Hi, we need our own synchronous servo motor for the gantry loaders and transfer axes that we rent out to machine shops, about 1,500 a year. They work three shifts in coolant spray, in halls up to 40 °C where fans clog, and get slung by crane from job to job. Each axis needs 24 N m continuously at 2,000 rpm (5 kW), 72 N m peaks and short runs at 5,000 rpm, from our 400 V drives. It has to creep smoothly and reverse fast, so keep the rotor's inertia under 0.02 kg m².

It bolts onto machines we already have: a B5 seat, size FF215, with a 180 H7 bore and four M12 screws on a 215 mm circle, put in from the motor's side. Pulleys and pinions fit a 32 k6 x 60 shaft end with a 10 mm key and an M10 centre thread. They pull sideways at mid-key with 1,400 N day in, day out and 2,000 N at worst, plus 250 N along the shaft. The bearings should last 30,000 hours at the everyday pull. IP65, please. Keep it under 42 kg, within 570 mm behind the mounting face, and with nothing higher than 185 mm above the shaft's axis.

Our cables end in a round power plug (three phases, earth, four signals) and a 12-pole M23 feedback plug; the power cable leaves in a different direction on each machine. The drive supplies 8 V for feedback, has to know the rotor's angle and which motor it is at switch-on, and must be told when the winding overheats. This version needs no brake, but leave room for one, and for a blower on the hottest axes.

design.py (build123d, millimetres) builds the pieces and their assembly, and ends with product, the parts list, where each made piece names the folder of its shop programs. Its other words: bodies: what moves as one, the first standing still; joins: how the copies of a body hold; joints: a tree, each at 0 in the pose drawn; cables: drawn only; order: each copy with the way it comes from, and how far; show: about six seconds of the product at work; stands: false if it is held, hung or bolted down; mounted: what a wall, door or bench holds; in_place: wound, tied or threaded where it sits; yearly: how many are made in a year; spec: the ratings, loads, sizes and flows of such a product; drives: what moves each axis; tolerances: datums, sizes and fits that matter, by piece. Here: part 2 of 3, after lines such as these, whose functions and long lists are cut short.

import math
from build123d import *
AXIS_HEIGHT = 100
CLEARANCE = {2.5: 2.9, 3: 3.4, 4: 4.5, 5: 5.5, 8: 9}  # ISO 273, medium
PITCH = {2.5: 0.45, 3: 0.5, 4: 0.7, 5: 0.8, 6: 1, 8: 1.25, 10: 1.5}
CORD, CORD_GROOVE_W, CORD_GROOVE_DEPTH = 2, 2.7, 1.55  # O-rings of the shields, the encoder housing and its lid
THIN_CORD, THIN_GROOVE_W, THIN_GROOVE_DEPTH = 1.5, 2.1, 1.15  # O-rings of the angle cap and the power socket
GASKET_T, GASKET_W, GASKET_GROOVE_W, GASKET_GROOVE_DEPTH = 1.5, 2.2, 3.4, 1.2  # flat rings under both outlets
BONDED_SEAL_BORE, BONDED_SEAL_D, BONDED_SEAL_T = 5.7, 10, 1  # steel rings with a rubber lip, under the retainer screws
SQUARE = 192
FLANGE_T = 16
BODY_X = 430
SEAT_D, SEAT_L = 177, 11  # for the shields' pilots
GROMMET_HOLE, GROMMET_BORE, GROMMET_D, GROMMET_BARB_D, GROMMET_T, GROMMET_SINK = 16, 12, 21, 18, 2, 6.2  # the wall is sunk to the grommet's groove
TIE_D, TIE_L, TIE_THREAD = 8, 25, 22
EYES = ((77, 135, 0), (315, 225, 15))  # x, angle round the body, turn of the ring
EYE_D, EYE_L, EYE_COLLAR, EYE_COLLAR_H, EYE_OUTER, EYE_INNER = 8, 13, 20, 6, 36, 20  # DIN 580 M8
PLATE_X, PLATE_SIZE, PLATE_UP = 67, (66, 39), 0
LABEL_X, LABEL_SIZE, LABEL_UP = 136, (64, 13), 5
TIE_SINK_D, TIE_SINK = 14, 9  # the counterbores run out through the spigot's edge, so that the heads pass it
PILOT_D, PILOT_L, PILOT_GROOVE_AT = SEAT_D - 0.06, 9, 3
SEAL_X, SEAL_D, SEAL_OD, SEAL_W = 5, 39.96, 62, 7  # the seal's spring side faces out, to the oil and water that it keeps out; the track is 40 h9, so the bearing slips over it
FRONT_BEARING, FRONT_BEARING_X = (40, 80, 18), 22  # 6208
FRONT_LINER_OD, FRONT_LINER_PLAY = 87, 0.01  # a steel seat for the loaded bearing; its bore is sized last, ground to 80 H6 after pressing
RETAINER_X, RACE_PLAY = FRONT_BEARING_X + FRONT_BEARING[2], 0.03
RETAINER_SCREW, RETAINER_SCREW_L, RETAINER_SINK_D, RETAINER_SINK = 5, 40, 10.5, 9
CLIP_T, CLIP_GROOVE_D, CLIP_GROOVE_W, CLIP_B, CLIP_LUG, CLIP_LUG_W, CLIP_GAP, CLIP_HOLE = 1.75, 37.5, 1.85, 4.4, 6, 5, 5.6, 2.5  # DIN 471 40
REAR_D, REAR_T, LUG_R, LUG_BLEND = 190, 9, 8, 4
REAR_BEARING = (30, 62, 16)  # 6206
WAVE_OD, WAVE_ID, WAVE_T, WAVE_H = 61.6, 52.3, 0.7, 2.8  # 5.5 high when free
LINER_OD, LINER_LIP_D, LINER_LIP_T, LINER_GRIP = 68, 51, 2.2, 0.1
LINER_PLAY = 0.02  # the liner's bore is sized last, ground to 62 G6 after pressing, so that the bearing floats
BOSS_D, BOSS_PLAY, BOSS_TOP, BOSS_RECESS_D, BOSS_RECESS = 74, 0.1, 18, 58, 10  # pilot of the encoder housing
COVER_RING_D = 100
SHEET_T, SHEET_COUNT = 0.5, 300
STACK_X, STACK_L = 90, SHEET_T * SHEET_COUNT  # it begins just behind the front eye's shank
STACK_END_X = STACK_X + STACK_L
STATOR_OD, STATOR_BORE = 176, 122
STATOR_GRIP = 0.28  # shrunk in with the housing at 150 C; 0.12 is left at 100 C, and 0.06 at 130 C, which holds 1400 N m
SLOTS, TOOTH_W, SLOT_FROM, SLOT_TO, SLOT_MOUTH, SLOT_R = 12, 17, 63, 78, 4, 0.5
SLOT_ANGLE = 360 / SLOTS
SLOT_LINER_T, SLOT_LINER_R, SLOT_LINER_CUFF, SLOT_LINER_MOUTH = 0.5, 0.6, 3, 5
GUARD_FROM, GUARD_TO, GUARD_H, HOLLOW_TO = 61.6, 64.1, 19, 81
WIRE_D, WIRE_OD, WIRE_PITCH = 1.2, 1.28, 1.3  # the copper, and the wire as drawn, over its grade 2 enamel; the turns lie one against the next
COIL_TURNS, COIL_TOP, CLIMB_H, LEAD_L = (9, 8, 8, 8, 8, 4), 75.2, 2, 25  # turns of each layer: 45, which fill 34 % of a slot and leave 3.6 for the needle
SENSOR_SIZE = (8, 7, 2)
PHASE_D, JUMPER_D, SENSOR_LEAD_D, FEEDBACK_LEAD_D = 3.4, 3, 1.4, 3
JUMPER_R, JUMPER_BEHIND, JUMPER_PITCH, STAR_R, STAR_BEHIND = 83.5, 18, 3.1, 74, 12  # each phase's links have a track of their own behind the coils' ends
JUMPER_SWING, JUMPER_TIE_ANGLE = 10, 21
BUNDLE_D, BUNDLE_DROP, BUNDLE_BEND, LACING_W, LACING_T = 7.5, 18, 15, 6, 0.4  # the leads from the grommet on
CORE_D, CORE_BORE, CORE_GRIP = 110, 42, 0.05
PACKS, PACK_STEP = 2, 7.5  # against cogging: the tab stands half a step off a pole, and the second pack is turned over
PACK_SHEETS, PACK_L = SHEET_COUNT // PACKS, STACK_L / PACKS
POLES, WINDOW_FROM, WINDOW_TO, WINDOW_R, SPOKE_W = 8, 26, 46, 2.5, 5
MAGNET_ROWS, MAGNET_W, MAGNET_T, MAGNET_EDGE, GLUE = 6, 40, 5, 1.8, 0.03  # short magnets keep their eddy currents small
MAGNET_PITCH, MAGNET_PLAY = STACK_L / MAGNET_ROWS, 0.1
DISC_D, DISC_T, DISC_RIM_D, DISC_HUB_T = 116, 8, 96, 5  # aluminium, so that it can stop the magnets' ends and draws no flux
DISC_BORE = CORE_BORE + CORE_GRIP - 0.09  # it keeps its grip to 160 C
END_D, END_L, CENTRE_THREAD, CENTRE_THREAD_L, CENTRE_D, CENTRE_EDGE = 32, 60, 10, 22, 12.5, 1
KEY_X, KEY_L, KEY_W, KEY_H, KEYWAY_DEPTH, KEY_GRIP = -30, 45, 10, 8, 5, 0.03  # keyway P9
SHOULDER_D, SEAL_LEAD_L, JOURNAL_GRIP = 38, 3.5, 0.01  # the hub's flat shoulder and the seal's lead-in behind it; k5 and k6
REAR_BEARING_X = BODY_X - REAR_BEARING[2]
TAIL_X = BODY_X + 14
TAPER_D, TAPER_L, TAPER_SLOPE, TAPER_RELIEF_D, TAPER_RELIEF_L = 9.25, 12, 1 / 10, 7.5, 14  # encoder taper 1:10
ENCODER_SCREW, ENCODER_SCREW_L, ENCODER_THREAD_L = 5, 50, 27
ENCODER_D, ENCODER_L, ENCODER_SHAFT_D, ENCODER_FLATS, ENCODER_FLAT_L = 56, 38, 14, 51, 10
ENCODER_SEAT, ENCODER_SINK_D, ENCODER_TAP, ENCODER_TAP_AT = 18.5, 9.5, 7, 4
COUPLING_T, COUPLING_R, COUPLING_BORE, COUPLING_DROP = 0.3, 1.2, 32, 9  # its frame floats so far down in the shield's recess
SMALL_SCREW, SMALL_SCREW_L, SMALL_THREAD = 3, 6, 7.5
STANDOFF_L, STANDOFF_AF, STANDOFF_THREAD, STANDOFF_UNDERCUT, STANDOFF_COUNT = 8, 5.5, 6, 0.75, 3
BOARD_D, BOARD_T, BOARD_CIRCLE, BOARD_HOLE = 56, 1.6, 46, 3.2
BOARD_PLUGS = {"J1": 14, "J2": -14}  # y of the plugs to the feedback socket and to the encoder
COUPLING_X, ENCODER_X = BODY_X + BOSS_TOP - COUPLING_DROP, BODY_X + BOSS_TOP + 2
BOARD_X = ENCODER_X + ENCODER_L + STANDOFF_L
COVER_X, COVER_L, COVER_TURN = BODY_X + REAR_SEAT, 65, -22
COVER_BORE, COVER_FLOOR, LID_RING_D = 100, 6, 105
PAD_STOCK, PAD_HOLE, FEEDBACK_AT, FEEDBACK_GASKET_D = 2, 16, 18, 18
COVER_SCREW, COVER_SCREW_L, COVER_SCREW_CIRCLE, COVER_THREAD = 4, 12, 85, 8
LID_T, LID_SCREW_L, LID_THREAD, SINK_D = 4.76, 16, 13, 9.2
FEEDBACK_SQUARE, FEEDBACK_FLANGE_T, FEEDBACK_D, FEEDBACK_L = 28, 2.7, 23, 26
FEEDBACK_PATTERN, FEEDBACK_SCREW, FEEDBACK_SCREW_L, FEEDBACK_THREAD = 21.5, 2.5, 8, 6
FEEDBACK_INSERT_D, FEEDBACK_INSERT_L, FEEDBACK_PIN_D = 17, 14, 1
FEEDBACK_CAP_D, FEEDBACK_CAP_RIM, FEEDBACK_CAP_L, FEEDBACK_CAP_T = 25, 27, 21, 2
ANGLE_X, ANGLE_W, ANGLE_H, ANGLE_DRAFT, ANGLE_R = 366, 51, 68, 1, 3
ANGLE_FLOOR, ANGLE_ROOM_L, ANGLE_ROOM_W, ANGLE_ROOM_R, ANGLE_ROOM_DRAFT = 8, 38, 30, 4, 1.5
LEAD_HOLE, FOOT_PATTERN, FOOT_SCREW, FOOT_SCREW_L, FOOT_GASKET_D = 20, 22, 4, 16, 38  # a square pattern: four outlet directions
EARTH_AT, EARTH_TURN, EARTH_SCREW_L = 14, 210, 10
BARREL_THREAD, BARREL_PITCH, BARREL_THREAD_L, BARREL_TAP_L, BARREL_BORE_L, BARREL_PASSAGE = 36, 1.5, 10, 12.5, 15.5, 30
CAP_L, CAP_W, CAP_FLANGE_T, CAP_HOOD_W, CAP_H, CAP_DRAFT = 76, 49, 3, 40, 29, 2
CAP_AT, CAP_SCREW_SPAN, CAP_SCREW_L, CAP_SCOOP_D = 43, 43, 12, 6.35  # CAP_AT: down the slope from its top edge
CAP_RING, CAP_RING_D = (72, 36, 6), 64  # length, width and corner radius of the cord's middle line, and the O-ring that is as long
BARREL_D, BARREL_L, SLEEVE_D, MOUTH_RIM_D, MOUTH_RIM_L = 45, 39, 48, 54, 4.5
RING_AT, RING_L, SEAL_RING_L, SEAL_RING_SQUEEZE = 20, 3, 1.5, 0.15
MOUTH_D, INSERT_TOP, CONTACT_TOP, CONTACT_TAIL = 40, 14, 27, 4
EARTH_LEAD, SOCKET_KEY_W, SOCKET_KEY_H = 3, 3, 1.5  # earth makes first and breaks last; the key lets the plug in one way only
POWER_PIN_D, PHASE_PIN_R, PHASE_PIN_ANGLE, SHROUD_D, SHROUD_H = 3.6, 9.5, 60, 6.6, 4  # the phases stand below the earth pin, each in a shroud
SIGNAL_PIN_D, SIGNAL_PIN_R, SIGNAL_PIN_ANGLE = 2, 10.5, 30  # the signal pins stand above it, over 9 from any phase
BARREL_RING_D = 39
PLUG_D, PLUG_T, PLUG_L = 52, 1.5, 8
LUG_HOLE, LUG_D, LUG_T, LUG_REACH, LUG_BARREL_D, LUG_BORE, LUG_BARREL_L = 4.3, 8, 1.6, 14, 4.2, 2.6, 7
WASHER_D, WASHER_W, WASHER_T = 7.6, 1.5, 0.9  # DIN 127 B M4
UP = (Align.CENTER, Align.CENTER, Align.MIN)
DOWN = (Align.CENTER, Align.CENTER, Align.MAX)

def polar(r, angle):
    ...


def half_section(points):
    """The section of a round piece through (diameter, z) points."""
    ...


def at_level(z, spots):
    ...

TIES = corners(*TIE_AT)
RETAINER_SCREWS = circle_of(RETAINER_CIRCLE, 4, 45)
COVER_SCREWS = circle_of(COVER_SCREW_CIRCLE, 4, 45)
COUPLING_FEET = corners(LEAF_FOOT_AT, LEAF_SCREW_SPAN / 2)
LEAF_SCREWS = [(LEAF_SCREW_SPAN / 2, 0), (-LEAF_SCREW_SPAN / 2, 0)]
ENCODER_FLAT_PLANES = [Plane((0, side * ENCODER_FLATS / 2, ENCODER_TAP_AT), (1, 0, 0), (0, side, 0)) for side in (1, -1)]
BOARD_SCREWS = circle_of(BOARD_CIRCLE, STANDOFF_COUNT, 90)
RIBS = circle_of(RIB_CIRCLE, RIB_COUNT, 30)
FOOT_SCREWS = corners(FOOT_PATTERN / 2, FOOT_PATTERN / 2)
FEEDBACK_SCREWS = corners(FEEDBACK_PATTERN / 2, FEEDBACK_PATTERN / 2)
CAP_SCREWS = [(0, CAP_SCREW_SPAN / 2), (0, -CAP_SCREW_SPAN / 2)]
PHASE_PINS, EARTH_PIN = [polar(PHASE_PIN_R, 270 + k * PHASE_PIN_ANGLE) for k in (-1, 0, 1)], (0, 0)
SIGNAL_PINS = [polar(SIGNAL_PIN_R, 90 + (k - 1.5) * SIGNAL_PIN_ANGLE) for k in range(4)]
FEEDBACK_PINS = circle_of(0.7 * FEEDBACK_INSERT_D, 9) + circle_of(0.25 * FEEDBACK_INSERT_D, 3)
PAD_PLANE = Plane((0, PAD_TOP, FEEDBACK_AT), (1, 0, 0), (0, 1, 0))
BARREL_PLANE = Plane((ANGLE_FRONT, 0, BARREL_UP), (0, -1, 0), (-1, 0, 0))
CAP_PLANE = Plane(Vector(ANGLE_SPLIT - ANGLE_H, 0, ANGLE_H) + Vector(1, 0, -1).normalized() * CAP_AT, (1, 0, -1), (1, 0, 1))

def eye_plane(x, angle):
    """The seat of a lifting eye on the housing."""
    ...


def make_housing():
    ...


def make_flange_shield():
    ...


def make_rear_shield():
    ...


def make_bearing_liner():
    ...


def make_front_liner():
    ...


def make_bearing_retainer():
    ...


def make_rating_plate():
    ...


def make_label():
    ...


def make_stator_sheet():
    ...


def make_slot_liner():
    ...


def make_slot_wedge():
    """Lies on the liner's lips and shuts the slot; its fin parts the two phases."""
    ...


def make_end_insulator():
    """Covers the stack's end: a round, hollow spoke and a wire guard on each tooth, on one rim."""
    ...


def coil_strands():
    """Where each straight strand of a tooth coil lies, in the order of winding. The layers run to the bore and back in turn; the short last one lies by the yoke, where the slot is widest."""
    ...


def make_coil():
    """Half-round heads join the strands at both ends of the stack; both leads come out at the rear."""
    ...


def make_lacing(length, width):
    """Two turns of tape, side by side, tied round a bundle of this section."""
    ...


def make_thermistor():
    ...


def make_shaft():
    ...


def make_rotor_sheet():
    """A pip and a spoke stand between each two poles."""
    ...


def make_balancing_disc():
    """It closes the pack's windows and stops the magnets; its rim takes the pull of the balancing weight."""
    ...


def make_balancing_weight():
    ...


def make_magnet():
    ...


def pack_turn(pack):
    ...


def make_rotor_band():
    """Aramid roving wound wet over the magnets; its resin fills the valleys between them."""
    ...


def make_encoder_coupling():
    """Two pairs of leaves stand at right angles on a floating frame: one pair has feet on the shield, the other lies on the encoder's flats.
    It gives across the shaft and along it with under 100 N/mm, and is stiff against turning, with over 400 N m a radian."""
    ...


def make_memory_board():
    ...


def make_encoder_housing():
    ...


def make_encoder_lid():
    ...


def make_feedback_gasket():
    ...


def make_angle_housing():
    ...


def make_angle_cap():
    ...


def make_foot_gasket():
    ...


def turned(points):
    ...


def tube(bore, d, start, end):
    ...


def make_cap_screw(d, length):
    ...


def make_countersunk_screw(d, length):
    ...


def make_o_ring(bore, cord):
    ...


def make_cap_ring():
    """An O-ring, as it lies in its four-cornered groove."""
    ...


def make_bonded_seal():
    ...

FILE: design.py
def make_grommet():
    """A collar, the groove for the wall, and a tapered nose that snaps through it."""
    t = GROMMET_T
    with BuildPart() as grommet:
        revolve(half_section([(GROMMET_BORE, t), (GROMMET_D, t), (GROMMET_D, 0), (GROMMET_HOLE, 0), (GROMMET_HOLE, -t), (GROMMET_BARB_D, -t),
                              (GROMMET_HOLE - 1, -2.5 * t), (GROMMET_BORE, -2.5 * t)]), Axis.Z)
        fillet([e for e in grommet.edges().filter_by(GeomType.CIRCLE) if not GROMMET_BORE + 0.1 < 2 * e.radius < GROMMET_D - 0.1], 0.3 * t)
    return grommet.part


def ball_row(bore, od, width, play=0):
    with BuildPart() as row:
        with Locations((0, 0, width / 2)):
            Torus((bore + od) / 4, 0.15 * (od - bore) + play)
    return row.part


def make_inner_ring(bore, od, width):
    land = bore + 0.3 * (od - bore)
    with BuildPart() as ring:
        revolve(half_section([(bore + 2, 0), (land, 0), (land, width), (bore + 2, width), (bore, width - 1), (bore, 1)]), Axis.Z)
        add(ball_row(bore, od, width, RACE_PLAY), mode=Mode.SUBTRACT)
    return ring.part


def make_outer_ring(bore, od, width):
    """With its balls, cage and two seals."""
    land, shoulder = bore + 0.3 * (od - bore) + 0.1, od - 0.3 * (od - bore)
    with BuildPart() as ring:
        revolve(half_section([(land, 0.5), (shoulder, 0.5), (shoulder, 0), (od - 2, 0), (od, 1), (od, width - 1), (od - 2, width), (shoulder, width), (shoulder, width - 0.5), (land, width - 0.5)]), Axis.Z)
        add(ball_row(bore, od, width))
    return ring.part


def make_shaft_seal():
    r, h, w = SEAL_D / 2, (SEAL_OD - SEAL_D) / 2, SEAL_W
    ring = [(0.93, 0), (1, 0.1), (1, 0.9), (0.93, 1), (0.76, 1), (0.72, 0.95), (0.72, 0.28)]
    lip = [(0.3, 0.28), (0.25, 0.42), (0.3, 0.56), (0.3, 0.76), (0.36, 0.8), (0.36, 0.88), (0.3, 0.95), (0.23, 0.95), (0, 0.72), (0.205, 0.28), (0, 0.1), (0, 0.04), (0.22, 0)]
    return turned([(2 * (r + a * h), b * w) for a, b in ring] + [(2 * (r + a * w), b * w) for a, b in lip])


def make_wave_spring():
    wave = (WAVE_H - WAVE_T) / 2
    rims = [Edge.make_spline([(*polar(d / 2, a), wave + wave * math.cos(math.radians(3 * a))) for a in range(0, 360, 10)], periodic=True) for d in (WAVE_ID, WAVE_OD)]
    with BuildPart() as spring:
        extrude(Face.make_surface_from_curves(*rims), amount=WAVE_T, dir=(0, 0, 1))
    return spring.part


def make_circlip():
    inner, across = CLIP_GROOVE_D / 2, (CLIP_GAP + CLIP_LUG_W) / 2
    down = math.sqrt((inner + CLIP_LUG - CLIP_HOLE) ** 2 - across**2)
    with BuildPart() as clip:
        with BuildSketch() as flat:
            with Locations((0, 0.2 * CLIP_B)):
                Circle(inner + 0.8 * CLIP_B)
            with Locations((-across, -0.6 * inner), (across, -0.6 * inner)):
                Rectangle(CLIP_LUG_W, inner + CLIP_LUG, align=(Align.CENTER, Align.MAX))
            Circle(inner + CLIP_LUG, mode=Mode.INTERSECT)
            Circle(inner, mode=Mode.SUBTRACT)
            Rectangle(CLIP_GAP, inner + 2 * CLIP_LUG, align=(Align.CENTER, Align.MAX), mode=Mode.SUBTRACT)
            fillet(flat.vertices(), 0.15 * CLIP_B)
            with Locations((-across, -down), (across, -down)):
                Circle(CLIP_HOLE / 2, mode=Mode.SUBTRACT)
        extrude(amount=CLIP_T)
    return clip.part


def make_key():
    with BuildPart() as key:
        with BuildSketch():
            SlotOverall(KEY_L, KEY_W)
        extrude(amount=KEY_H)
        chamfer(key.edges().group_by(Axis.Z)[0] + key.edges().group_by(Axis.Z)[-1], 0.5)
    return key.part


def make_lifting_eye():
    wire = (EYE_OUTER - EYE_INNER) / 2
    with BuildPart() as eye:
        revolve(half_section([(0, -EYE_L), (0.8 * EYE_D, -EYE_L), (EYE_D, 0.1 * EYE_D - EYE_L), (EYE_D, 0), (EYE_COLLAR, 0), (EYE_COLLAR, 0.45 * EYE_COLLAR_H), (0.55 * wire, EYE_COLLAR_H), (0, EYE_COLLAR_H)]), Axis.Z)
        with Locations(Location((0, 0, EYE_OUTER / 2 + 0.1), (90, 0, 0))):
            Torus((EYE_OUTER - wire) / 2, wire / 2)
    return eye.part


def make_encoder_body():
    with BuildPart() as body:
        revolve(half_section([(ENCODER_SHAFT_D + 0.1, 0), (ENCODER_D, 0), (ENCODER_D, ENCODER_L - 1), (ENCODER_D - 2, ENCODER_L), (ENCODER_SHAFT_D + 0.1, ENCODER_L)]), Axis.Z)
        with Locations(*ENCODER_FLAT_PLANES):
            Box(ENCODER_D, 2 * (ENCODER_FLAT_L - ENCODER_TAP_AT), ENCODER_TAP, align=UP, mode=Mode.SUBTRACT)
            with Locations(*LEAF_SCREWS):
                Cylinder(SMALL_SCREW / 2, ENCODER_TAP, align=DOWN, mode=Mode.SUBTRACT)
        with Locations(*at_level(ENCODER_L, BOARD_SCREWS)):
            Cylinder(SMALL_SCREW / 2, ENCODER_TAP, align=DOWN, mode=Mode.SUBTRACT)
    return body.part


def make_encoder_shaft():
    tip, bore, sink = TAIL_X - TAPER_L - ENCODER_X, ENCODER_SCREW + 0.3, ENCODER_SINK_D
    return turned([(bore, tip), (TAPER_D - TAPER_L * TAPER_SLOPE, tip), (TAPER_D, tip + TAPER_L), (TAPER_D, -1), (ENCODER_SHAFT_D, -1), (ENCODER_SHAFT_D, ENCODER_L - 2),
                   (sink, ENCODER_L - 2), (sink, ENCODER_SEAT), (bore, ENCODER_SEAT)])


def make_standoff():
    pitch = PITCH[SMALL_SCREW]
    with BuildPart() as standoff:
        Cylinder(0.59 * STANDOFF_AF, STANDOFF_L, align=UP)
        chamfer(standoff.edges().filter_by(GeomType.CIRCLE), 0.08 * STANDOFF_AF)
        with BuildSketch():
            RegularPolygon(STANDOFF_AF / 2, 6, major_radius=False, rotation=30)
        extrude(amount=STANDOFF_L, mode=Mode.INTERSECT)
        with Locations((0, 0, STANDOFF_L)):
            Cylinder(SMALL_SCREW / 2, STANDOFF_THREAD, align=DOWN, mode=Mode.SUBTRACT)
        Cylinder(SMALL_SCREW / 2 - 0.65 * pitch, STANDOFF_UNDERCUT, align=DOWN)
        with Locations((0, 0, -STANDOFF_UNDERCUT)):
            Cylinder(SMALL_SCREW / 2, STANDOFF_THREAD - STANDOFF_UNDERCUT, align=DOWN)
        chamfer(standoff.edges().group_by(Axis.Z)[0], 0.6 * pitch)
    return standoff.part


def make_contact(d, start, end):
    with BuildPart() as pin:
        with Locations((0, 0, start)):
            Cylinder(d / 2, end - start, align=UP)
        fillet(pin.edges().sort_by(Axis.Z)[-1], 0.4 * d)
    return pin.part


def make_feedback_insert():
    with BuildPart() as insert:
        Cylinder(FEEDBACK_INSERT_D / 2, FEEDBACK_INSERT_L, align=UP)
        with Locations(*FEEDBACK_PINS):
            Hole(FEEDBACK_PIN_D / 2)
    return insert.part


def make_power_insert():
    """Each contact's crimp lies sunk in a chamber of its own."""
    with BuildPart() as insert:
        with Locations((0, 0, INSERT_TOP)):
            Cylinder(BARREL_PASSAGE / 2, INSERT_TOP + BARREL_THREAD_L + CONTACT_TAIL, align=DOWN)
            with Locations(*PHASE_PINS):
                Cylinder(SHROUD_D / 2, SHROUD_H, align=UP)
        for d, spots in ((POWER_PIN_D, [*PHASE_PINS, EARTH_PIN]), (SIGNAL_PIN_D, SIGNAL_PINS)):
            with Locations(*spots):
                Hole(d / 2)
    return insert.part


def make_power_socket():
    rim_from, ring_to = BARREL_L - MOUTH_RIM_L, RING_AT + RING_L + SEAL_RING_L
    groove_from, groove_to, groove = BARREL_RING_D - 0.5, BARREL_RING_D + 2.4 * THIN_CORD, THIN_GROOVE_DEPTH
    shell = [(BARREL_PASSAGE, -BARREL_THREAD_L), (BARREL_THREAD, -BARREL_THREAD_L), (BARREL_THREAD, 0), (groove_from, 0), (groove_from, groove), (groove_to, groove), (groove_to, 0),
             (BARREL_D, 0), (BARREL_D, ring_to), (SLEEVE_D, ring_to), (SLEEVE_D, rim_from - 1), (MOUTH_RIM_D - 1, rim_from), (MOUTH_RIM_D, rim_from + 1), (MOUTH_RIM_D, BARREL_L - 1),
             (MOUTH_RIM_D - 2, BARREL_L), (MOUTH_D, BARREL_L), (MOUTH_D, INSERT_TOP), (BARREL_PASSAGE, INSERT_TOP)]
    with BuildPart() as socket:
        revolve(half_section(shell), Axis.Z)
        with Locations((0, MOUTH_D / 2, INSERT_TOP)):
            Box(SOCKET_KEY_W, 2 * SOCKET_KEY_H, CONTACT_TOP + EARTH_LEAD - INSERT_TOP, align=UP)
    return socket.part


def make_power_plug_cap():
    return turned([(0, PLUG_T), (PLUG_D, PLUG_T), (PLUG_D, 0), (MOUTH_D, 0), (MOUTH_D, -PLUG_L), (MOUTH_D - 2 * PLUG_T, -PLUG_L), (MOUTH_D - 2 * PLUG_T, 0), (0, 0)])


def make_feedback_socket():
    with BuildPart() as socket:
        with BuildSketch():
            RectangleRounded(FEEDBACK_SQUARE, FEEDBACK_SQUARE, ANGLE_R)
            with Locations(*FEEDBACK_SCREWS):
                Circle(CLEARANCE[FEEDBACK_SCREW] / 2, mode=Mode.SUBTRACT)
        extrude(amount=FEEDBACK_FLANGE_T)
        Cylinder(FEEDBACK_D / 2, FEEDBACK_L, align=UP)
        with Locations((0, 0, FEEDBACK_L)):
            CounterBoreHole(FEEDBACK_INSERT_D / 2, FEEDBACK_D / 2 - 1.5, FEEDBACK_L - FEEDBACK_INSERT_L)
    return socket.part


def make_feedback_cap():
    t = FEEDBACK_CAP_T
    return turned([(0, t), (FEEDBACK_CAP_RIM, t), (FEEDBACK_CAP_RIM, 0), (FEEDBACK_CAP_D, -t), (FEEDBACK_CAP_D, -FEEDBACK_CAP_L), (FEEDBACK_D, -FEEDBACK_CAP_L), (FEEDBACK_D, 0), (0, 0)])


def make_earth_lug():
    neck = Plane.YZ.offset(LUG_REACH - LUG_BARREL_L)
    with BuildPart() as lug:
        with BuildSketch():
            Circle(LUG_D / 2)
            Rectangle(LUG_D / 2 + 0.1, LUG_D, align=(Align.MIN, Align.CENTER))
            Circle(LUG_HOLE / 2, mode=Mode.SUBTRACT)
        extrude(amount=LUG_T)
        with BuildSketch(Plane.YZ.offset(LUG_D / 2)), Locations((0, LUG_T / 2)):
            RectangleRounded(LUG_D, LUG_T, 0.2 * LUG_T)
        with BuildSketch(neck), Locations((0, LUG_BARREL_D / 2)):
            RectangleRounded(LUG_BARREL_D, LUG_BARREL_D, LUG_BARREL_D / 2 - 0.02)
        loft()
        with BuildSketch(neck), Locations((0, LUG_BARREL_D / 2)):
            Circle(LUG_BARREL_D / 2)
            Circle(LUG_BORE / 2, mode=Mode.SUBTRACT)
        extrude(amount=LUG_BARREL_L)
    return lug.part


def make_spring_washer():
    """Drawn pressed flat."""
    with BuildPart() as washer:
        Cylinder(WASHER_D / 2, WASHER_T, align=UP)
        Hole(WASHER_D / 2 - WASHER_W)
        with Locations(Location((WASHER_D / 2, 0, WASHER_T / 2), (30, 0, 0))):
            Box(WASHER_D / 2, WASHER_W / 5, 4 * WASHER_T, mode=Mode.SUBTRACT)
    return washer.part


# ---------------------------------------------------------------- places


def on_axis(x, turn=0):
    """A round piece's place on the motor's axis, x behind the flange face."""
    return Location(Plane((x, 0, AXIS_HEIGHT), (0, 1, 0), (1, 0, 0))) * Rot(0, 0, turn)


FLIP = Rot(180, 0, 0)
SQUEEZE = Pos(0, 0, (GASKET_GROOVE_DEPTH - GASKET_T) / 2)
TEETH = [90 + k * SLOT_ANGLE for k in range(SLOTS)]
LEAD_X = STACK_END_X + LEAD_L
AT_ANGLE = Pos(ANGLE_X, 0, AXIS_HEIGHT + SQUARE / 2)
AT_BARREL = AT_ANGLE * Location(BARREL_PLANE)
AT_SLOPE = AT_ANGLE * Location(CAP_PLANE)
AT_LUG = AT_ANGLE * Pos(EARTH_AT, 0, ANGLE_FLOOR) * Rot(0, 0, EARTH_TURN)
AT_COVER = on_axis(COVER_X, COVER_TURN)
AT_LID = AT_COVER * Pos(0, 0, COVER_L)
AT_FEEDBACK = AT_COVER * Location(PAD_PLANE)
AT_EYES = [on_axis(FLANGE_T) * Location(eye_plane(x, angle)) * Rot(0, 0, turn) for x, angle, turn in EYES]
AT_LEAD_TIES = [AT_ANGLE * Pos(0, 0, LACING_W / 2 - BUNDLE_DROP), AT_ANGLE * Pos(-BUNDLE_BEND - LACING_W / 2, 0, -BUNDLE_DROP - BUNDLE_BEND) * Rot(0, 90, 0)]
TIE_ANGLES = [tooth + JUMPER_TIE_ANGLE for tooth in TEETH[1:-4]]

AT_JUMPER_TIES = [on_axis(LEAD_X + JUMPER_BEHIND, angle) * Location(Plane((JUMPER_R, 0, 0), (0, 0, 1), (0, 1, 0))) for angle in TIE_ANGLES]
SENSOR_TEETH = (-1, 0, 1)  # one thermistor on a coil of each phase, on the crown of its rear head
AT_SENSORS = [on_axis(STACK_END_X + SLOT_LINER_CUFF - coil_strands()[-1][1] + WIRE_OD / 2, TEETH[tooth]) * Pos(COIL_TOP - WIRE_PITCH, 0, 0) for tooth in SENSOR_TEETH]
AT_LEAF_SCREWS = [on_axis(ENCODER_X) * Location(plane) * Pos(*xy) for plane in ENCODER_FLAT_PLANES for xy in LEAF_SCREWS]
SHIELD_RING_D = SEAT_D - 2 * CORD
RING_X = PILOT_GROOVE_AT + CORD_GROOVE_W / 2


def on_side(x, up):
    return Location(Plane((x, -SQUARE / 2, AXIS_HEIGHT + up), (1, 0, 0), (0, -1, 0)))


def rotor_sheet_place(k):
    x = STACK_X + k * SHEET_T
    return on_axis(x) if k < PACK_SHEETS else on_axis(x + SHEET_T) * Rot(0, 180, 0)


def magnet_place(row, pole):
    return on_axis(STACK_X + row * MAGNET_PITCH + MAGNET_PLAY / 2, pack_turn(row * PACKS // MAGNET_ROWS) + pole * 360 / POLES)


def each(place, spots, z=0, turn=Location()):
    return [place * Pos(x, y, z) * turn for x, y in spots]


if __name__ == "__main__":
    stator_sheet, rotor_sheet, coil, magnet = make_stator_sheet(), make_rotor_sheet(), make_coil(), make_magnet()
    slot_liner, slot_wedge, end_insulator = make_slot_liner(), make_slot_wedge(), make_end_insulator()
    disc, weight, eye, standoff = make_balancing_disc(), make_balancing_weight(), make_lifting_eye(), make_standoff()
    shield_ring, tie_screw, small_screw = make_o_ring(SHIELD_RING_D, CORD), make_cap_screw(TIE_D, TIE_L), make_cap_screw(SMALL_SCREW, SMALL_SCREW_L)
    retainer_screw, cover_screw = make_cap_screw(RETAINER_SCREW, RETAINER_SCREW_L), make_cap_screw(COVER_SCREW, COVER_SCREW_L)
    lid_screw, feedback_screw = make_countersunk_screw(COVER_SCREW, LID_SCREW_L), make_cap_screw(FEEDBACK_SCREW, FEEDBACK_SCREW_L)
    foot_screw, angle_cap_screw = make_cap_screw(FOOT_SCREW, FOOT_SCREW_L), make_cap_screw(SMALL_SCREW, CAP_SCREW_L)
    power_pin, signal_pin = (make_contact(d, -BARREL_THREAD_L, CONTACT_TOP) for d in (POWER_PIN_D, SIGNAL_PIN_D))
    retainer_seal, thermistor = make_bonded_seal(), make_thermistor()
    lead_tie, jumper_tie = make_lacing(BUNDLE_D, BUNDLE_D), make_lacing(2 * JUMPER_PITCH + JUMPER_D, JUMPER_D)
    feedback_pin = make_contact(FEEDBACK_PIN_D, -CONTACT_TAIL, FEEDBACK_L - CONTACT_TAIL)
    assembly = Compound(children=[
        on_axis(FLANGE_T) * make_housing(),  # Housing-1
        on_axis(0) * make_flange_shield(),  # Flange shield-1
        on_axis(BODY_X) * make_rear_shield(),  # Rear shield-1
        on_axis(BODY_X) * make_bearing_liner(),  # Bearing liner-1
        on_axis(FRONT_BEARING_X) * make_front_liner(),  # Front liner-1
        on_axis(RETAINER_X) * make_bearing_retainer(),  # Bearing retainer-1
        *[on_axis(x) * shield_ring for x in (FLANGE_T + RING_X, BODY_X - RING_X)],  # Shield O-ring
        *[place * tie_screw for place in each(on_axis(0), TIES, TIE_SINK, FLIP) + each(on_axis(BODY_X), TIES, REAR_T)],  # Shield screw
        *[place * retainer_seal for place in each(on_axis(0), RETAINER_SCREWS, RETAINER_SINK, FLIP)],  # Retainer sealing ring
        *[place * retainer_screw for place in each(on_axis(0), RETAINER_SCREWS, RETAINER_SINK - BONDED_SEAL_T, FLIP)],  # Retainer screw
        on_axis(SEAL_X + SEAL_W) * FLIP * make_shaft_seal(),  # Shaft seal-1
        on_axis(FRONT_BEARING_X) * make_outer_ring(*FRONT_BEARING),  # Front bearing outer ring-1
        on_axis(FRONT_BEARING_X) * make_inner_ring(*FRONT_BEARING),  # Front bearing inner ring-1
        on_axis(REAR_BEARING_X) * make_outer_ring(*REAR_BEARING),  # Rear bearing outer ring-1
        on_axis(REAR_BEARING_X) * make_inner_ring(*REAR_BEARING),  # Rear bearing inner ring-1
        on_axis(BODY_X) * make_wave_spring(),  # Wave spring-1
        *[place * eye for place in AT_EYES],  # Lifting eye
        on_side(PLATE_X, PLATE_UP) * make_rating_plate(),  # Rating plate-1
        on_side(LABEL_X, LABEL_UP) * make_label(),  # Label-1
        *[on_axis(STACK_X + k * SHEET_T) * stator_sheet for k in range(SHEET_COUNT)],  # Stator sheet
        *[on_axis(STACK_X, tooth + SLOT_ANGLE / 2) * slot_liner for tooth in TEETH],  # Slot liner
        *[on_axis(STACK_X, tooth + SLOT_ANGLE / 2) * slot_wedge for tooth in TEETH],  # Slot wedge
        *[place * end_insulator for place in (on_axis(STACK_X) * FLIP, on_axis(STACK_END_X))],  # End insulator
        *[on_axis(STACK_X, tooth) * coil for tooth in TEETH],  # Coil
        *[place * thermistor for place in AT_SENSORS],  # Thermistor
        *[place * jumper_tie for place in AT_JUMPER_TIES],  # Jumper tie
        *[place * lead_tie for place in AT_LEAD_TIES],  # Lead tie
        AT_ANGLE * Pos(0, 0, -GROMMET_SINK) * make_grommet(),  # Grommet-1
        on_axis(0) * make_shaft(),  # Shaft-1
        Pos(KEY_X, 0, AXIS_HEIGHT + END_D / 2 - KEYWAY_DEPTH) * make_key(),  # Key-1
        on_axis(FRONT_BEARING_X - CLIP_T) * make_circlip(),  # Circlip-1
        *[rotor_sheet_place(k) * rotor_sheet for k in range(SHEET_COUNT)],  # Rotor sheet
        *[magnet_place(row, pole) * magnet for row in range(MAGNET_ROWS) for pole in range(POLES)],  # Magnet
        on_axis(STACK_X) * make_rotor_band(),  # Rotor band-1
        *[place * disc for place in (on_axis(STACK_X) * FLIP, on_axis(STACK_END_X))],  # Balancing disc
        *[place * Pos(0, 0, DISC_HUB_T) * weight for place in (on_axis(STACK_X, 60) * FLIP, on_axis(STACK_END_X, 200))],  # Balancing weight
        on_axis(ENCODER_X) * make_encoder_body(),  # Encoder body-1
        on_axis(ENCODER_X) * make_encoder_shaft(),  # Encoder shaft-1
        on_axis(ENCODER_X + ENCODER_SEAT) * make_cap_screw(ENCODER_SCREW, ENCODER_SCREW_L),  # Encoder screw-1
        on_axis(COUPLING_X) * make_encoder_coupling(),  # Encoder coupling-1
        *[place * Pos(0, 0, COUPLING_T) * small_screw for place in AT_LEAF_SCREWS + each(on_axis(BODY_X + BOSS_TOP), COUPLING_FEET)],  # Coupling screw
        *[place * standoff for place in each(on_axis(BOARD_X), BOARD_SCREWS, -STANDOFF_L)],  # Standoff
        on_axis(BOARD_X) * make_memory_board(),  # Memory board-1
        *[place * small_screw for place in each(on_axis(BOARD_X), BOARD_SCREWS, BOARD_T)],  # Board screw
        on_axis(COVER_X - CORD_GROOVE_DEPTH / 2) * make_o_ring(COVER_RING_D, CORD),  # Encoder housing O-ring-1
        AT_COVER * make_encoder_housing(),  # Encoder housing-1
        *[place * cover_screw for place in each(AT_COVER, COVER_SCREWS, COVER_FLOOR)],  # Encoder housing screw
        AT_LID * Pos(0, 0, -CORD_GROOVE_DEPTH / 2) * make_o_ring(LID_RING_D, CORD),  # Lid O-ring-1
        AT_LID * make_encoder_lid(),  # Encoder lid-1
        *[place * lid_screw for place in each(AT_LID, RIBS, LID_T - 0.12)],  # Lid screw
        AT_FEEDBACK * Pos(0, 0, -GASKET_GROOVE_DEPTH) * SQUEEZE * make_feedback_gasket(),  # Feedback gasket-1
        AT_FEEDBACK * make_feedback_socket(),  # Feedback socket-1
        AT_FEEDBACK * make_feedback_insert(),  # Feedback insert-1
        *[place * feedback_pin for place in each(AT_FEEDBACK, FEEDBACK_PINS)],  # Feedback contact
        *[place * feedback_screw for place in each(AT_FEEDBACK, FEEDBACK_SCREWS, FEEDBACK_FLANGE_T)],  # Feedback screw
        AT_FEEDBACK * Pos(0, 0, FEEDBACK_L) * make_feedback_cap(),  # Feedback dust cap-1
        AT_ANGLE * SQUEEZE * make_foot_gasket(),  # Foot gasket-1
        AT_ANGLE * make_angle_housing(),  # Angle housing-1
        *[place * foot_screw for place in each(AT_ANGLE, FOOT_SCREWS, ANGLE_FLOOR)],  # Foot screw
        AT_LUG * make_earth_lug(),  # Earth lug-1
        AT_LUG * Pos(0, 0, LUG_T) * make_spring_washer(),  # Earth washer-1
        AT_LUG * Pos(0, 0, LUG_T + WASHER_T) * make_cap_screw(FOOT_SCREW, EARTH_SCREW_L),  # Earth screw-1
        AT_SLOPE * Pos(0, 0, -THIN_GROOVE_DEPTH / 2) * make_cap_ring(),  # Cap O-ring-1
        AT_SLOPE * make_angle_cap(),  # Angle cap-1
        *[place * angle_cap_screw for place in each(AT_SLOPE, CAP_SCREWS, CAP_FLANGE_T)],  # Cap screw
        AT_BARREL * make_power_socket(),  # Power socket-1
        AT_BARREL * tube(BARREL_D, SLEEVE_D - 1, RING_AT, RING_AT + RING_L),  # Power socket ring-1
        AT_BARREL * tube(BARREL_D, SLEEVE_D - 0.5, RING_AT + RING_L - SEAL_RING_SQUEEZE, RING_AT + RING_L + SEAL_RING_L + SEAL_RING_SQUEEZE),  # Power socket seal-1
        AT_BARREL * make_power_insert(),  # Power insert-1
        *[place * power_pin for place in each(AT_BARREL, PHASE_PINS)],  # Power contact
        AT_BARREL * Pos(*EARTH_PIN) * make_contact(POWER_PIN_D, -BARREL_THREAD_L, CONTACT_TOP + EARTH_LEAD),  # Earth contact-1
        *[place * signal_pin for place in each(AT_BARREL, SIGNAL_PINS)],  # Signal contact
        AT_BARREL * Pos(0, 0, THIN_GROOVE_DEPTH / 2) * make_o_ring(BARREL_RING_D, THIN_CORD),  # Power socket O-ring-1
        AT_BARREL * Pos(0, 0, BARREL_L) * make_power_plug_cap(),  # Power dust cap-1
    ])


# ---------------------------------------------------------------- wiring


def spot(place, point, heading):
    """A cable's way through a point of a piece, on the frame."""
    start, ahead = (place * Pos(*point)).position, (place * Pos(Vector(point) + Vector(heading))).position
    return ["frame", list(start), list((ahead - start).normalized())]


def cable(d, colour, *spots):
    return {"d": d, "finish": colour + " plastic", "through": list(spots)}


COIL_OUT, COIL_IN = ((*coil_strands()[k], STACK_L + LEAD_L) for k in (0, -1))  # the start, on the tooth, takes the phase; the end, on the last layer, goes to the star
BACK, FORWARD = (0, 0, 1), (0, 0, -1)


def coil_lead(tooth, end, heading):
    return spot(on_axis(STACK_X, TEETH[tooth % SLOTS]), end, heading)


def lead_angle(tooth, end):
    return TEETH[0] + tooth * SLOT_ANGLE + math.degrees(math.atan2(end[1], end[0]))


def jumper(colour, tooth, x):
    """From the start of one coil along its phase's track, through the ties, to that of the third coil on."""
    start, stop = lead_angle(tooth, COIL_OUT) + JUMPER_SWING, lead_angle(tooth + 3, COIL_OUT) - JUMPER_SWING
    track = [spot(on_axis(x, angle), (JUMPER_R, 0, 0), (0, 1, 0)) for angle in [start, *[tie for tie in TIE_ANGLES if start < tie < stop], stop]]
    return cable(JUMPER_D, colour, coil_lead(tooth, COIL_OUT, BACK), *track, coil_lead(tooth + 3, COIL_OUT, FORWARD))


def star_link(tooth):
    """From the end of one coil to that of the next."""
    crown = spot(on_axis(LEAD_X + STAR_BEHIND, lead_angle(tooth, COIL_IN) + SLOT_ANGLE / 2), (STAR_R, 0, 0), (0, 1, 0))
    return cable(JUMPER_D, "blue", coil_lead(tooth, COIL_IN, BACK), crown, coil_lead(tooth + 1, COIL_IN, FORWARD))


def out_of_the_socket(contact):
    return [spot(AT_BARREL, (*contact, -BARREL_THREAD_L - run), FORWARD) for run in (0, CONTACT_TAIL + 1)]


def down_to_the_bay(contact, d, angle):
    """From a contact of the power socket through the grommet, and forward above the shaft; angle is the lead's place in the bundle."""
    behind, side = polar((BUNDLE_D - d) / 2, angle)
    return [*out_of_the_socket(contact), *[spot(AT_ANGLE, (behind, side, z), (0, 0, -1)) for z in (ANGLE_FLOOR + LUG_BARREL_D, -BUNDLE_DROP)],
            *[spot(AT_ANGLE, (-BUNDLE_BEND - run, side, -BUNDLE_DROP - BUNDLE_BEND - behind), (-1, 0, 0)) for run in (0, LACING_W)]]


def sensor_lead(k, side, heading):
    return spot(AT_SENSORS[k], (-SENSOR_SIZE[0] / 4, side * SENSOR_SIZE[1] / 3, SENSOR_SIZE[2]), heading)


cables = []
for phase, (colour, angle) in enumerate((("brown", 60), ("black", 180), ("grey", 300))):
    teeth = range(phase - 1, SLOTS - 1, 3)  # its four coils stand on every third tooth, in parallel
    cables += [cable(PHASE_D, colour, *down_to_the_bay(PHASE_PINS[phase], PHASE_D, angle), coil_lead(teeth[0], COIL_OUT, FORWARD)),
               *[jumper(colour, tooth, LEAD_X + JUMPER_BEHIND + (phase - 1) * JUMPER_PITCH) for tooth in teeth[:-1]]]
cables += [star_link(tooth) for tooth in range(1, SLOTS)]
cables += [cable(SENSOR_LEAD_D, colour, *down_to_the_bay(SIGNAL_PINS[pin], SENSOR_LEAD_D, angle), sensor_lead(k, side, FORWARD))
           for colour, pin, angle, k, side in (("red", 2, 120, 0, -1), ("white", 1, 240, 2, 1))]
cables += [cable(SENSOR_LEAD_D, "yellow", sensor_lead(k, 1, BACK), spot(on_axis(LEAD_X + STAR_BEHIND, TEETH[SENSOR_TEETH[k]] + SLOT_ANGLE / 2), (GUARD_TO, 0, 0), (0, 1, 0)),
                 sensor_lead(k + 1, -1, FORWARD)) for k in (0, 1)]  # the three thermistors lie in series
cables += [cable(PHASE_D, "green", *out_of_the_socket(EARTH_PIN), spot(AT_ANGLE, (-16, -8, 31), (1, 0, -1)),
                 spot(AT_LUG, (LUG_REACH, 0, LUG_BARREL_D / 2), (-1, 0, 0))),
           cable(FEEDBACK_LEAD_D, "black", spot(AT_FEEDBACK, (0, 0, -CONTACT_TAIL), (0, 0, -1)), spot(AT_COVER, (0, 40, FEEDBACK_AT + 12), BACK),
                 spot(on_axis(BOARD_X), (6, 28, 12), (0, -1, 0)), spot(on_axis(BOARD_X), (0, BOARD_PLUGS["J1"], BOARD_T), FORWARD)),
           cable(FEEDBACK_LEAD_D, "grey", spot(on_axis(BOARD_X), (0, BOARD_PLUGS["J2"], BOARD_T), BACK), spot(on_axis(BOARD_X), (0, -28, 12), (0, -1, 0)),
                 spot(on_axis(BOARD_X), (0, -40, -4), FORWARD), spot(on_axis(ENCODER_X), (0, -ENCODER_D / 2, ENCODER_L - 10), (0, 1, 0)))]

# ---------------------------------------------------------------- product


def copies(name, count, first=1):
    return [f"{name}-{k}" for k in range(first, first + count)]


def made(folder, material, finish, **more):
    return {"folder": folder, "material": material, "finish": finish, **more}


def bought(name, material, finish, grams, **more):
    return {"bought": name, "material": material, "finish": finish, "grams": grams, **more}


def screw(d, length, finish="blackened steel", standard="ISO4762"):
    return {"bought": f"{standard} M{d}x{length}", "finish": finish}


def o_ring(bore, cord):
    return {"bought": f"ORING {bore}x{cord}", "material": "rubber FKM", "finish": "black rubber"}


def thread(male, d, start, end, pitch=None):
    return {"male": male, "d": d, "pitch": pitch or PITCH[d], "from": list(start), "to": list(end)}


def limits(*seats):
    """Round seats as (diameter, z, band); each band lies about the size as drawn."""
    return {"features": [{"at": [0, 0, z], "d": d, "size": band} for d, z, band in seats]}


def way(place, heading=BACK):
    return spot(place, (0, 0, 0), heading)[2]


def put(names, heading, travel):
    return {"put": [names] if isinstance(names, str) else names, "from": list(heading), "travel": travel}


FROM_FRONT, FROM_REAR, FROM_ABOVE = (-1, 0, 0), (1, 0, 0), (0, 0, 1)
BLACK, CAST = "black paint", "aluminium A356"
STATOR_SHEETS, ROTOR_SHEETS = copies("Stator sheet", SHEET_COUNT), copies("Rotor sheet", SHEET_COUNT)
ROTOR_PACKS = [ROTOR_SHEETS[:PACK_SHEETS], ROTOR_SHEETS[PACK_SHEETS:]]
MAGNETS, COILS = copies("Magnet", MAGNET_ROWS * POLES), copies("Coil", SLOTS)
SLOT_LINERS, WEDGES = copies("Slot liner", SLOTS), copies("Slot wedge", SLOTS)
POWER_SOCKET = ["Power socket-1", "Power socket ring-1", "Power socket seal-1", "Power insert-1", *copies("Power contact", 3), "Earth contact-1", *copies("Signal contact", 4)]
FEEDBACK_SOCKET = ["Feedback socket-1", "Feedback insert-1", *copies("Feedback contact", len(FEEDBACK_PINS))]
POWER_SOCKET_NAME = "round keyed power socket, 3 + leading earth + 4 poles, 3.6 mm crimp contacts, 630 V 70 A, M36 x 1.5"
FEEDBACK_SOCKET_NAME = "round flange socket M23, 12 poles, 60 V 7 A"
ENCODER_NAME = "optical single-turn sine-cosine encoder 56, taper shaft 1:10, 5 V 0.6 W"
LACING_NAME = "glass lacing tape 3 x 0.4, 180 C"

product = {
    "name": "Synchronous servo motor MHD112",
    "yearly": 1500,
    "pieces": {
        "Housing": made("housing", "aluminium 6063-T6", BLACK),
        "Flange shield": made("flange_shield", CAST, BLACK),
        "Rear shield": made("rear_shield", CAST, BLACK),
        "Bearing liner": made("bearing_liner", "steel C45", "bright steel"),
        "Front liner": made("front_liner", "steel C45", "bright steel"),
        "Bearing retainer": made("bearing_retainer", "mild steel S235", "zinc steel"),
        "Rating plate": made("rating_plate", "PET", "#2a2824 plastic"),
        "Label": made("label", "PET", "white plastic"),
        "Stator sheet": made("stator_sheet", "electrical steel M400-50A", "grey steel"),
        "Slot liner": made("slot_liner", "PPSU", "#e8d8a8 plastic"),
        "Slot wedge": made("slot_wedge", "PPSU", "#b98a3c plastic"),
        "End insulator": made("end_insulator", "PPS-GF40", "#b9a680 plastic"),
        "Coil": made("coil", "copper", "copper", flexible=True),
        "Shaft": made("shaft", "steel C45", "bright steel"),
        "Rotor sheet": made("rotor_sheet", "electrical steel M400-50A", "grey steel"),
        "Balancing disc": made("balancing_disc", "aluminium 6061-T6", "aluminium"),
        "Encoder coupling": made("encoder_coupling", "stainless spring steel 301", "stainless steel", flexible=True),
        "Memory board": made("memory_board", "FR4", "green"),
        "Encoder housing": made("encoder_housing", CAST, BLACK),
        "Encoder lid": made("encoder_lid", "aluminium 5052-H32", BLACK),
        "Feedback gasket": made("feedback_gasket", "rubber FKM", "black rubber"),
        "Angle housing": made("angle_housing", CAST, BLACK),
        "Angle cap": made("angle_cap", CAST, BLACK),
        "Foot gasket": made("foot_gasket", "rubber FKM", "black rubber"),
        "Magnet": bought("arc magnet NdFeB N38UH 40 x 24.9 x 5, epoxy-coated", "neodymium alloy", "dark grey paint", 30),  # half have north outward, half south, in turn
        # only the roving and the putty are bought: band and weights are formed and cured on the rotor
        "Rotor band": bought("aramid roving in epoxy resin, wound wet", "aramid and epoxy resin", "#c9a53a plastic", 125),
        "Balancing weight": bought("epoxy balancing putty", "epoxy resin", "blue plastic", 0.6),  # amount and angle differ from rotor to rotor
        "Thermistor": bought("PTC winding thermistor with reinforced insulation, for cut-out at 155 C", "epoxy resin", "white plastic", 0.5),
        "Jumper tie": bought(LACING_NAME, "glass fabric", "white plastic", 0.2, flexible=True),
        "Lead tie": bought(LACING_NAME, "glass fabric", "white plastic", 0.2, flexible=True),
        "Grommet": bought("silicone push-in grommet for a 16 mm hole, 16 x 12, 2 mm panel", "silicone", "grey rubber", 1.4, flexible=True),
        **{f"{end} bearing {ring} ring": bought(f"ball bearing {code}-2RS C3, {bore} x {od} x {width}", "bearing steel 100Cr6", "bright steel", grams)
           for end, code, (bore, od, width), weights in (("Front", 6208, FRONT_BEARING, (110, 260)), ("Rear", 6206, REAR_BEARING, (60, 140))) for ring, grams in zip(("inner", "outer"), weights)},
        "Shaft seal": bought("rotary shaft seal 40 x 62 x 7, type AS, FKM", "rubber FKM", "#5a3a2a rubber", 26),
        "Wave spring": bought("wave spring washer for bearing 6206, 61.6 x 52.3 x 0.7, 120 N", "spring steel", "bright steel", 4.6),
        "Circlip": bought("shaft circlip DIN 471 40 x 1.75, groove 37.5 x 1.85", "spring steel", "blackened spring steel", 6.01, flexible=True),
        "Key": bought("parallel key DIN6885 A 10 x 8 x 45, steel C45", "steel C45", "bright steel", 27),
        "Lifting eye": bought("eye bolt DIN580 M8, 140 kg, steel C15E", "forged steel C15E", BLACK, 47, threads=[thread(True, EYE_D, (0, 0, -EYE_L), (0, 0, 0))]),
        "Shield O-ring": o_ring(SHIELD_RING_D, CORD),
        "Encoder housing O-ring": o_ring(COVER_RING_D, CORD),
        "Lid O-ring": o_ring(LID_RING_D, CORD),
        "Power socket O-ring": o_ring(BARREL_RING_D, THIN_CORD),
        "Cap O-ring": bought(f"O-ring {CAP_RING_D} x {THIN_CORD}, FKM, laid in a four-cornered groove", "rubber FKM", "black rubber", 0.7),
        "Retainer sealing ring": bought(f"bonded seal M5, {BONDED_SEAL_BORE} x {BONDED_SEAL_D} x {BONDED_SEAL_T}, steel ring with an FKM lip", "zinc steel", "zinc steel", 0.4),
        "Encoder body": bought(ENCODER_NAME, "aluminium", "aluminium", 200, threads=[
            *[thread(False, SMALL_SCREW, *[plane.from_local_coords((x, y, z)) for z in (0, -ENCODER_TAP)]) for plane in ENCODER_FLAT_PLANES for x, y in LEAF_SCREWS],
            *[thread(False, SMALL_SCREW, (x, y, ENCODER_L), (x, y, ENCODER_L - ENCODER_TAP)) for x, y in BOARD_SCREWS]]),
        "Encoder shaft": bought(ENCODER_NAME, "stainless steel", "stainless steel", 40),
        "Standoff": bought("male-female hexagon standoff M3 x 8 + 6, 5.5 across flats, brass", "brass", "brass", 1.78, threads=[
            thread(True, SMALL_SCREW, (0, 0, -STANDOFF_UNDERCUT), (0, 0, -STANDOFF_THREAD)), thread(False, SMALL_SCREW, (0, 0, STANDOFF_L), (0, 0, STANDOFF_L - STANDOFF_THREAD))]),
        "Power socket": bought(POWER_SOCKET_NAME, "aluminium", BLACK, 80, threads=[thread(True, BARREL_THREAD, (0, 0, 0), (0, 0, -BARREL_THREAD_L), BARREL_PITCH)]),
        "Power socket ring": bought(POWER_SOCKET_NAME, "stainless steel", "stainless steel", 3),
        "Power socket seal": bought(POWER_SOCKET_NAME, "silicone", "#e8781e rubber", 0.4),
        "Power insert": bought(POWER_SOCKET_NAME, "PA6-GF30 V0", "#e8781e plastic", 20),
        "Power contact": bought(POWER_SOCKET_NAME, "brass", "gold", 3.5),
        "Earth contact": bought(POWER_SOCKET_NAME, "brass", "gold", 3.5),
        "Signal contact": bought(POWER_SOCKET_NAME, "brass", "gold", 1),
        "Power dust cap": bought("protective plug 40", "LDPE", "#e8781e plastic", 4),
        "Feedback socket": bought(FEEDBACK_SOCKET_NAME, "zinc", BLACK, 32),
        "Feedback insert": bought(FEEDBACK_SOCKET_NAME, "PA6-GF30 V0", "grey plastic", 4),
        "Feedback contact": bought(FEEDBACK_SOCKET_NAME, "brass", "gold", 0.2),
        "Feedback dust cap": bought("protective cap M23", "LDPE", "black plastic", 3),
        "Earth lug": bought("bare ring terminal 2.5 mm2, M4", "copper, tinned", "tin", 1.2),
        "Earth washer": bought("spring lock washer M4, DIN 127 B, 4.1 x 7.6 x 0.9", "zinc steel", "zinc steel", 0.19),
        # medium thread locker secures the power socket, the standoffs and every screw but the earth screw; anaerobic sealant locks and seals the eyes' threads
        "Shield screw": screw(TIE_D, TIE_L),
        "Retainer screw": screw(RETAINER_SCREW, RETAINER_SCREW_L),  # tightened to 3 N m
        "Encoder screw": screw(ENCODER_SCREW, ENCODER_SCREW_L),
        "Coupling screw": screw(SMALL_SCREW, SMALL_SCREW_L, "zinc steel"),

        "Board screw": screw(SMALL_SCREW, SMALL_SCREW_L, "zinc steel"),
        "Encoder housing screw": screw(COVER_SCREW, COVER_SCREW_L, "zinc steel"),
        "Lid screw": screw(COVER_SCREW, LID_SCREW_L, standard="ISO10642"),
        "Feedback screw": screw(FEEDBACK_SCREW, FEEDBACK_SCREW_L),
        "Foot screw": screw(FOOT_SCREW, FOOT_SCREW_L, "zinc steel"),
        "Earth screw": screw(FOOT_SCREW, EARTH_SCREW_L, "zinc steel"),
        "Cap screw": screw(SMALL_SCREW, CAP_SCREW_L),
    },
    "bodies": {
        "frame": ["Housing-1"],
        "rotor": ["Shaft-1", "Key-1", "Circlip-1", "Front bearing inner ring-1", "Rear bearing inner ring-1", *ROTOR_SHEETS, *MAGNETS, "Rotor band-1",
                  *copies("Balancing disc", 2), *copies("Balancing weight", 2), "Encoder shaft-1", "Encoder screw-1"],
    },
    "joins": [
        *[[a, b, "glue"] for pack in (STATOR_SHEETS, *ROTOR_PACKS) for a, b in zip(pack, pack[1:])],  # bonding varnish, baked under pressure
        *[[sheet, "Housing-1", "press"] for sheet in STATOR_SHEETS],  # shrunk in as one stack
        *[[sheet, "Shaft-1", "press"] for sheet in ROTOR_SHEETS + copies("Balancing disc", 2)],  # the packs are pressed on and the discs shrunk on, before the magnets
        ["End insulator-1", STATOR_SHEETS[0], "glue"], ["End insulator-2", STATOR_SHEETS[-1], "glue"],
        *[[name, STATOR_SHEETS[0], "glue"] for name in SLOT_LINERS],
        *[[coil, slot[k - 1], "glue"] for k, coil in enumerate(COILS) for slot in (SLOT_LINERS, WEDGES)],
        *[[f"Thermistor-{k + 1}", COILS[tooth], "glue"] for k, tooth in enumerate(SENSOR_TEETH)],
        *[[name, ROTOR_SHEETS[(2 * (k // POLES) + 1) * SHEET_COUNT // (2 * MAGNET_ROWS)], "glue"] for k, name in enumerate(MAGNETS)],
        ["Rotor band-1", MAGNETS[0], "glue"],
        *[[f"Balancing weight-{k}", f"Balancing disc-{k}", "glue"] for k in (1, 2)],
        ["Front bearing inner ring-1", "Shaft-1", "press"], ["Rear bearing inner ring-1", "Shaft-1", "press"], ["Key-1", "Shaft-1", "press"],
        ["Bearing liner-1", "Rear shield-1", "press"], ["Front liner-1", "Flange shield-1", "press"],  # each bore is ground and washed after pressing, before the shield takes its other pieces
        # seal and caps are sold oversize and drawn as they sit
        ["Shaft seal-1", "Flange shield-1", "press"], ["Power dust cap-1", "Power socket-1", "press"], ["Feedback dust cap-1", "Feedback socket-1", "press"],
        ["Rating plate-1", "Housing-1", "glue"], ["Label-1", "Housing-1", "glue"],
    ],
    "tolerances": {
        "Housing": limits((STATOR_OD - STATOR_GRIP, STACK_X - FLANGE_T + STACK_L / 2, "JS6")),
        "Stator sheet": limits((STATOR_OD, SHEET_T / 2, [-0.062, 0.062])),
        "Flange shield": limits((FRONT_LINER_OD, FRONT_BEARING_X + FRONT_BEARING[2] / 2, "JS6")),
        "Front liner": limits((FRONT_LINER_OD + LINER_GRIP, FRONT_BEARING[2] / 2, "js5"), (FRONT_BEARING[1] + FRONT_LINER_PLAY, FRONT_BEARING[2] / 2, "JS6")),
        "Rear shield": limits((LINER_OD, -REAR_BEARING[2] / 2, "JS6")),
        "Bearing liner": limits((LINER_OD + LINER_GRIP, -REAR_BEARING[2] / 2, "js5"), (REAR_BEARING[1] + LINER_PLAY, -REAR_BEARING[2] / 2, "JS6")),
        "Shaft": limits((FRONT_BEARING[0] + JOURNAL_GRIP, FRONT_BEARING_X + FRONT_BEARING[2] / 2, [-0.008, 0.003]),  # 40 k5
                        (REAR_BEARING[0] + JOURNAL_GRIP, REAR_BEARING_X + REAR_BEARING[2] / 2, [-0.008, 0.005]),  # 30 k6
                        (CORE_BORE + CORE_GRIP, STACK_X + STACK_L / 2, "js5")),
        "Rotor sheet": limits((CORE_BORE, SHEET_T / 2, [-0.037, 0.037])),
        "Balancing disc": limits((DISC_BORE, DISC_HUB_T / 2, "JS7")),
    },
    "joints": [{"name": "shaft", "type": "hinge", "on": "frame", "moves": "rotor", "at": [0, 0, AXIS_HEIGHT], "axis": [1, 0, 0]}],
    "drives": [{"joint": "shaft", "by": ["Coil-1", "Magnet-1"], "rated": 24, "peak": 72, "speed": 5000 * 6, "brake": False}],
    # Motor rail: three phases from the separate drive, 400 V, 18.5 A rated and 57 A peak, over the power socket's 3.6 mm contacts and 2.5 mm2 silicone leads to the coils.
    #   The contacts are crimped on and clicked into the socket from behind, once it is screwed home; leads and links are brazed to the coils and sleeved
    #   The long middle contact is earth, to its own screw in the angle housing; every casting meets the next on a bare face.
    #   Two signal contacts take the three thermistors, one in each phase, to the drive's input; two stay free for a brake.
    # Feedback rail: 8 V, 0.15 A from the drive over the feedback socket to the memory board, whose regulator gives 5 V to the memory and, over the short lead, the encoder.
    # Overcurrent protection and the stop circuit lie in the drive.
    "cables": cables,
    "order": [
        {"group": "stator", "steps": [
            {"put": [STATOR_SHEETS[0]]}, *[put(sheet, FROM_REAR, 1) for sheet in STATOR_SHEETS[1:]],
            put(SLOT_LINERS, FROM_REAR, STACK_L + 10), put("End insulator-1", FROM_FRONT, 10), put("End insulator-2", FROM_REAR, 10),
            {"put": COILS, "in_place": "wound"}, put(WEDGES, FROM_REAR, STACK_L + 30), put(copies("Thermistor", len(SENSOR_TEETH)), FROM_REAR, 15),
            {"put": copies("Jumper tie", len(AT_JUMPER_TIES)), "in_place": "tied"}]},
        *[{"group": f"pack {k + 1}", "steps": [{"put": [pack[0]]}, *[put(sheet, FROM_REAR, 1) for sheet in pack[1:]]]} for k, pack in enumerate(ROTOR_PACKS)],
        {"group": "drive end", "steps": [
            {"put": ["Shaft-1"]}, *[put(name, FROM_REAR, 370) for name in ("Balancing disc-1", "@pack 1", "@pack 2", "Balancing disc-2")],
            *[put(name, way(magnet_place(*divmod(k, POLES)), (1, 0, 0)), 10) for k, name in enumerate(MAGNETS)],  # each is laid straight down on its glue
            {"put": ["Rotor band-1"], "in_place": "wound"}, put("Balancing weight-1", FROM_FRONT, 10), put("Balancing weight-2", FROM_REAR, 10),
            put("Bearing retainer-1", FROM_FRONT, 120),
            # each bearing is pressed by its inner ring while the shaft stands in a tube anvil: on its bare rear shoulder for the front bearing, on the shaft end's shoulder for the rear one
            put(["Front bearing inner ring-1", "Front bearing outer ring-1"], FROM_FRONT, 110), put("Circlip-1", FROM_FRONT, 90),
            put(["Rear bearing inner ring-1", "Rear bearing outer ring-1"], FROM_REAR, 40),
            {"group": "flange", "steps": [{"put": ["Flange shield-1"]}, put("Front liner-1", FROM_REAR, 25), put("Shield O-ring-1", FROM_REAR, 30)]},
            put("@flange", FROM_FRONT, 110), put(copies("Retainer sealing ring", 4), FROM_FRONT, 15), put(copies("Retainer screw", 4), FROM_FRONT, 50)]},
        {"group": "rear end", "steps": [
            {"put": ["Rear shield-1"]}, put("Bearing liner-1", FROM_FRONT, 30), put("Wave spring-1", FROM_FRONT, 30), put("Shield O-ring-2", FROM_FRONT, 30)]},
        {"group": "feedback unit", "steps": [
            {"put": ["Encoder body-1", "Encoder shaft-1"]}, put("Encoder coupling-1", FROM_FRONT, 25),
            *[put(copies("Coupling screw", 2, k + 1), way(AT_LEAF_SCREWS[k]), 10) for k in (0, 2)]]},
        {"put": ["Housing-1"]},
        put("@stator", FROM_FRONT, 280),
        put("Grommet-1", FROM_ABOVE, 15),
        {"put": copies("Lead tie", len(AT_LEAD_TIES)), "in_place": "tied"},
        put("@drive end", FROM_FRONT, 450),
        put(copies("Shield screw", 4), FROM_FRONT, 40),
        put("@rear end", FROM_REAR, 40),
        put(copies("Shield screw", 4, 5), FROM_REAR, 35),
        put("Shaft seal-1", FROM_FRONT, 80),
        {"group": "outlet", "steps": [{"put": ["Angle housing-1"]}, put("Foot gasket-1", (0, 0, -1), 10)]},
        put("@outlet", FROM_ABOVE, 10),
        put(copies("Foot screw", 4), FROM_ABOVE, 80),
        *[put(name, FROM_ABOVE, 60) for name in ("Earth lug-1", "Earth washer-1", "Earth screw-1")],
        {"group": "power socket", "steps": [{"put": POWER_SOCKET}, put("Power socket O-ring-1", FROM_REAR, 20)]},
        put("@power socket", FROM_FRONT, 20),
        *[put(names, way(AT_SLOPE), 20) for names in ("Cap O-ring-1", "Angle cap-1", copies("Cap screw", 2))],
        put("@feedback unit", FROM_REAR, 25),
        put("Encoder screw-1", FROM_REAR, 80),
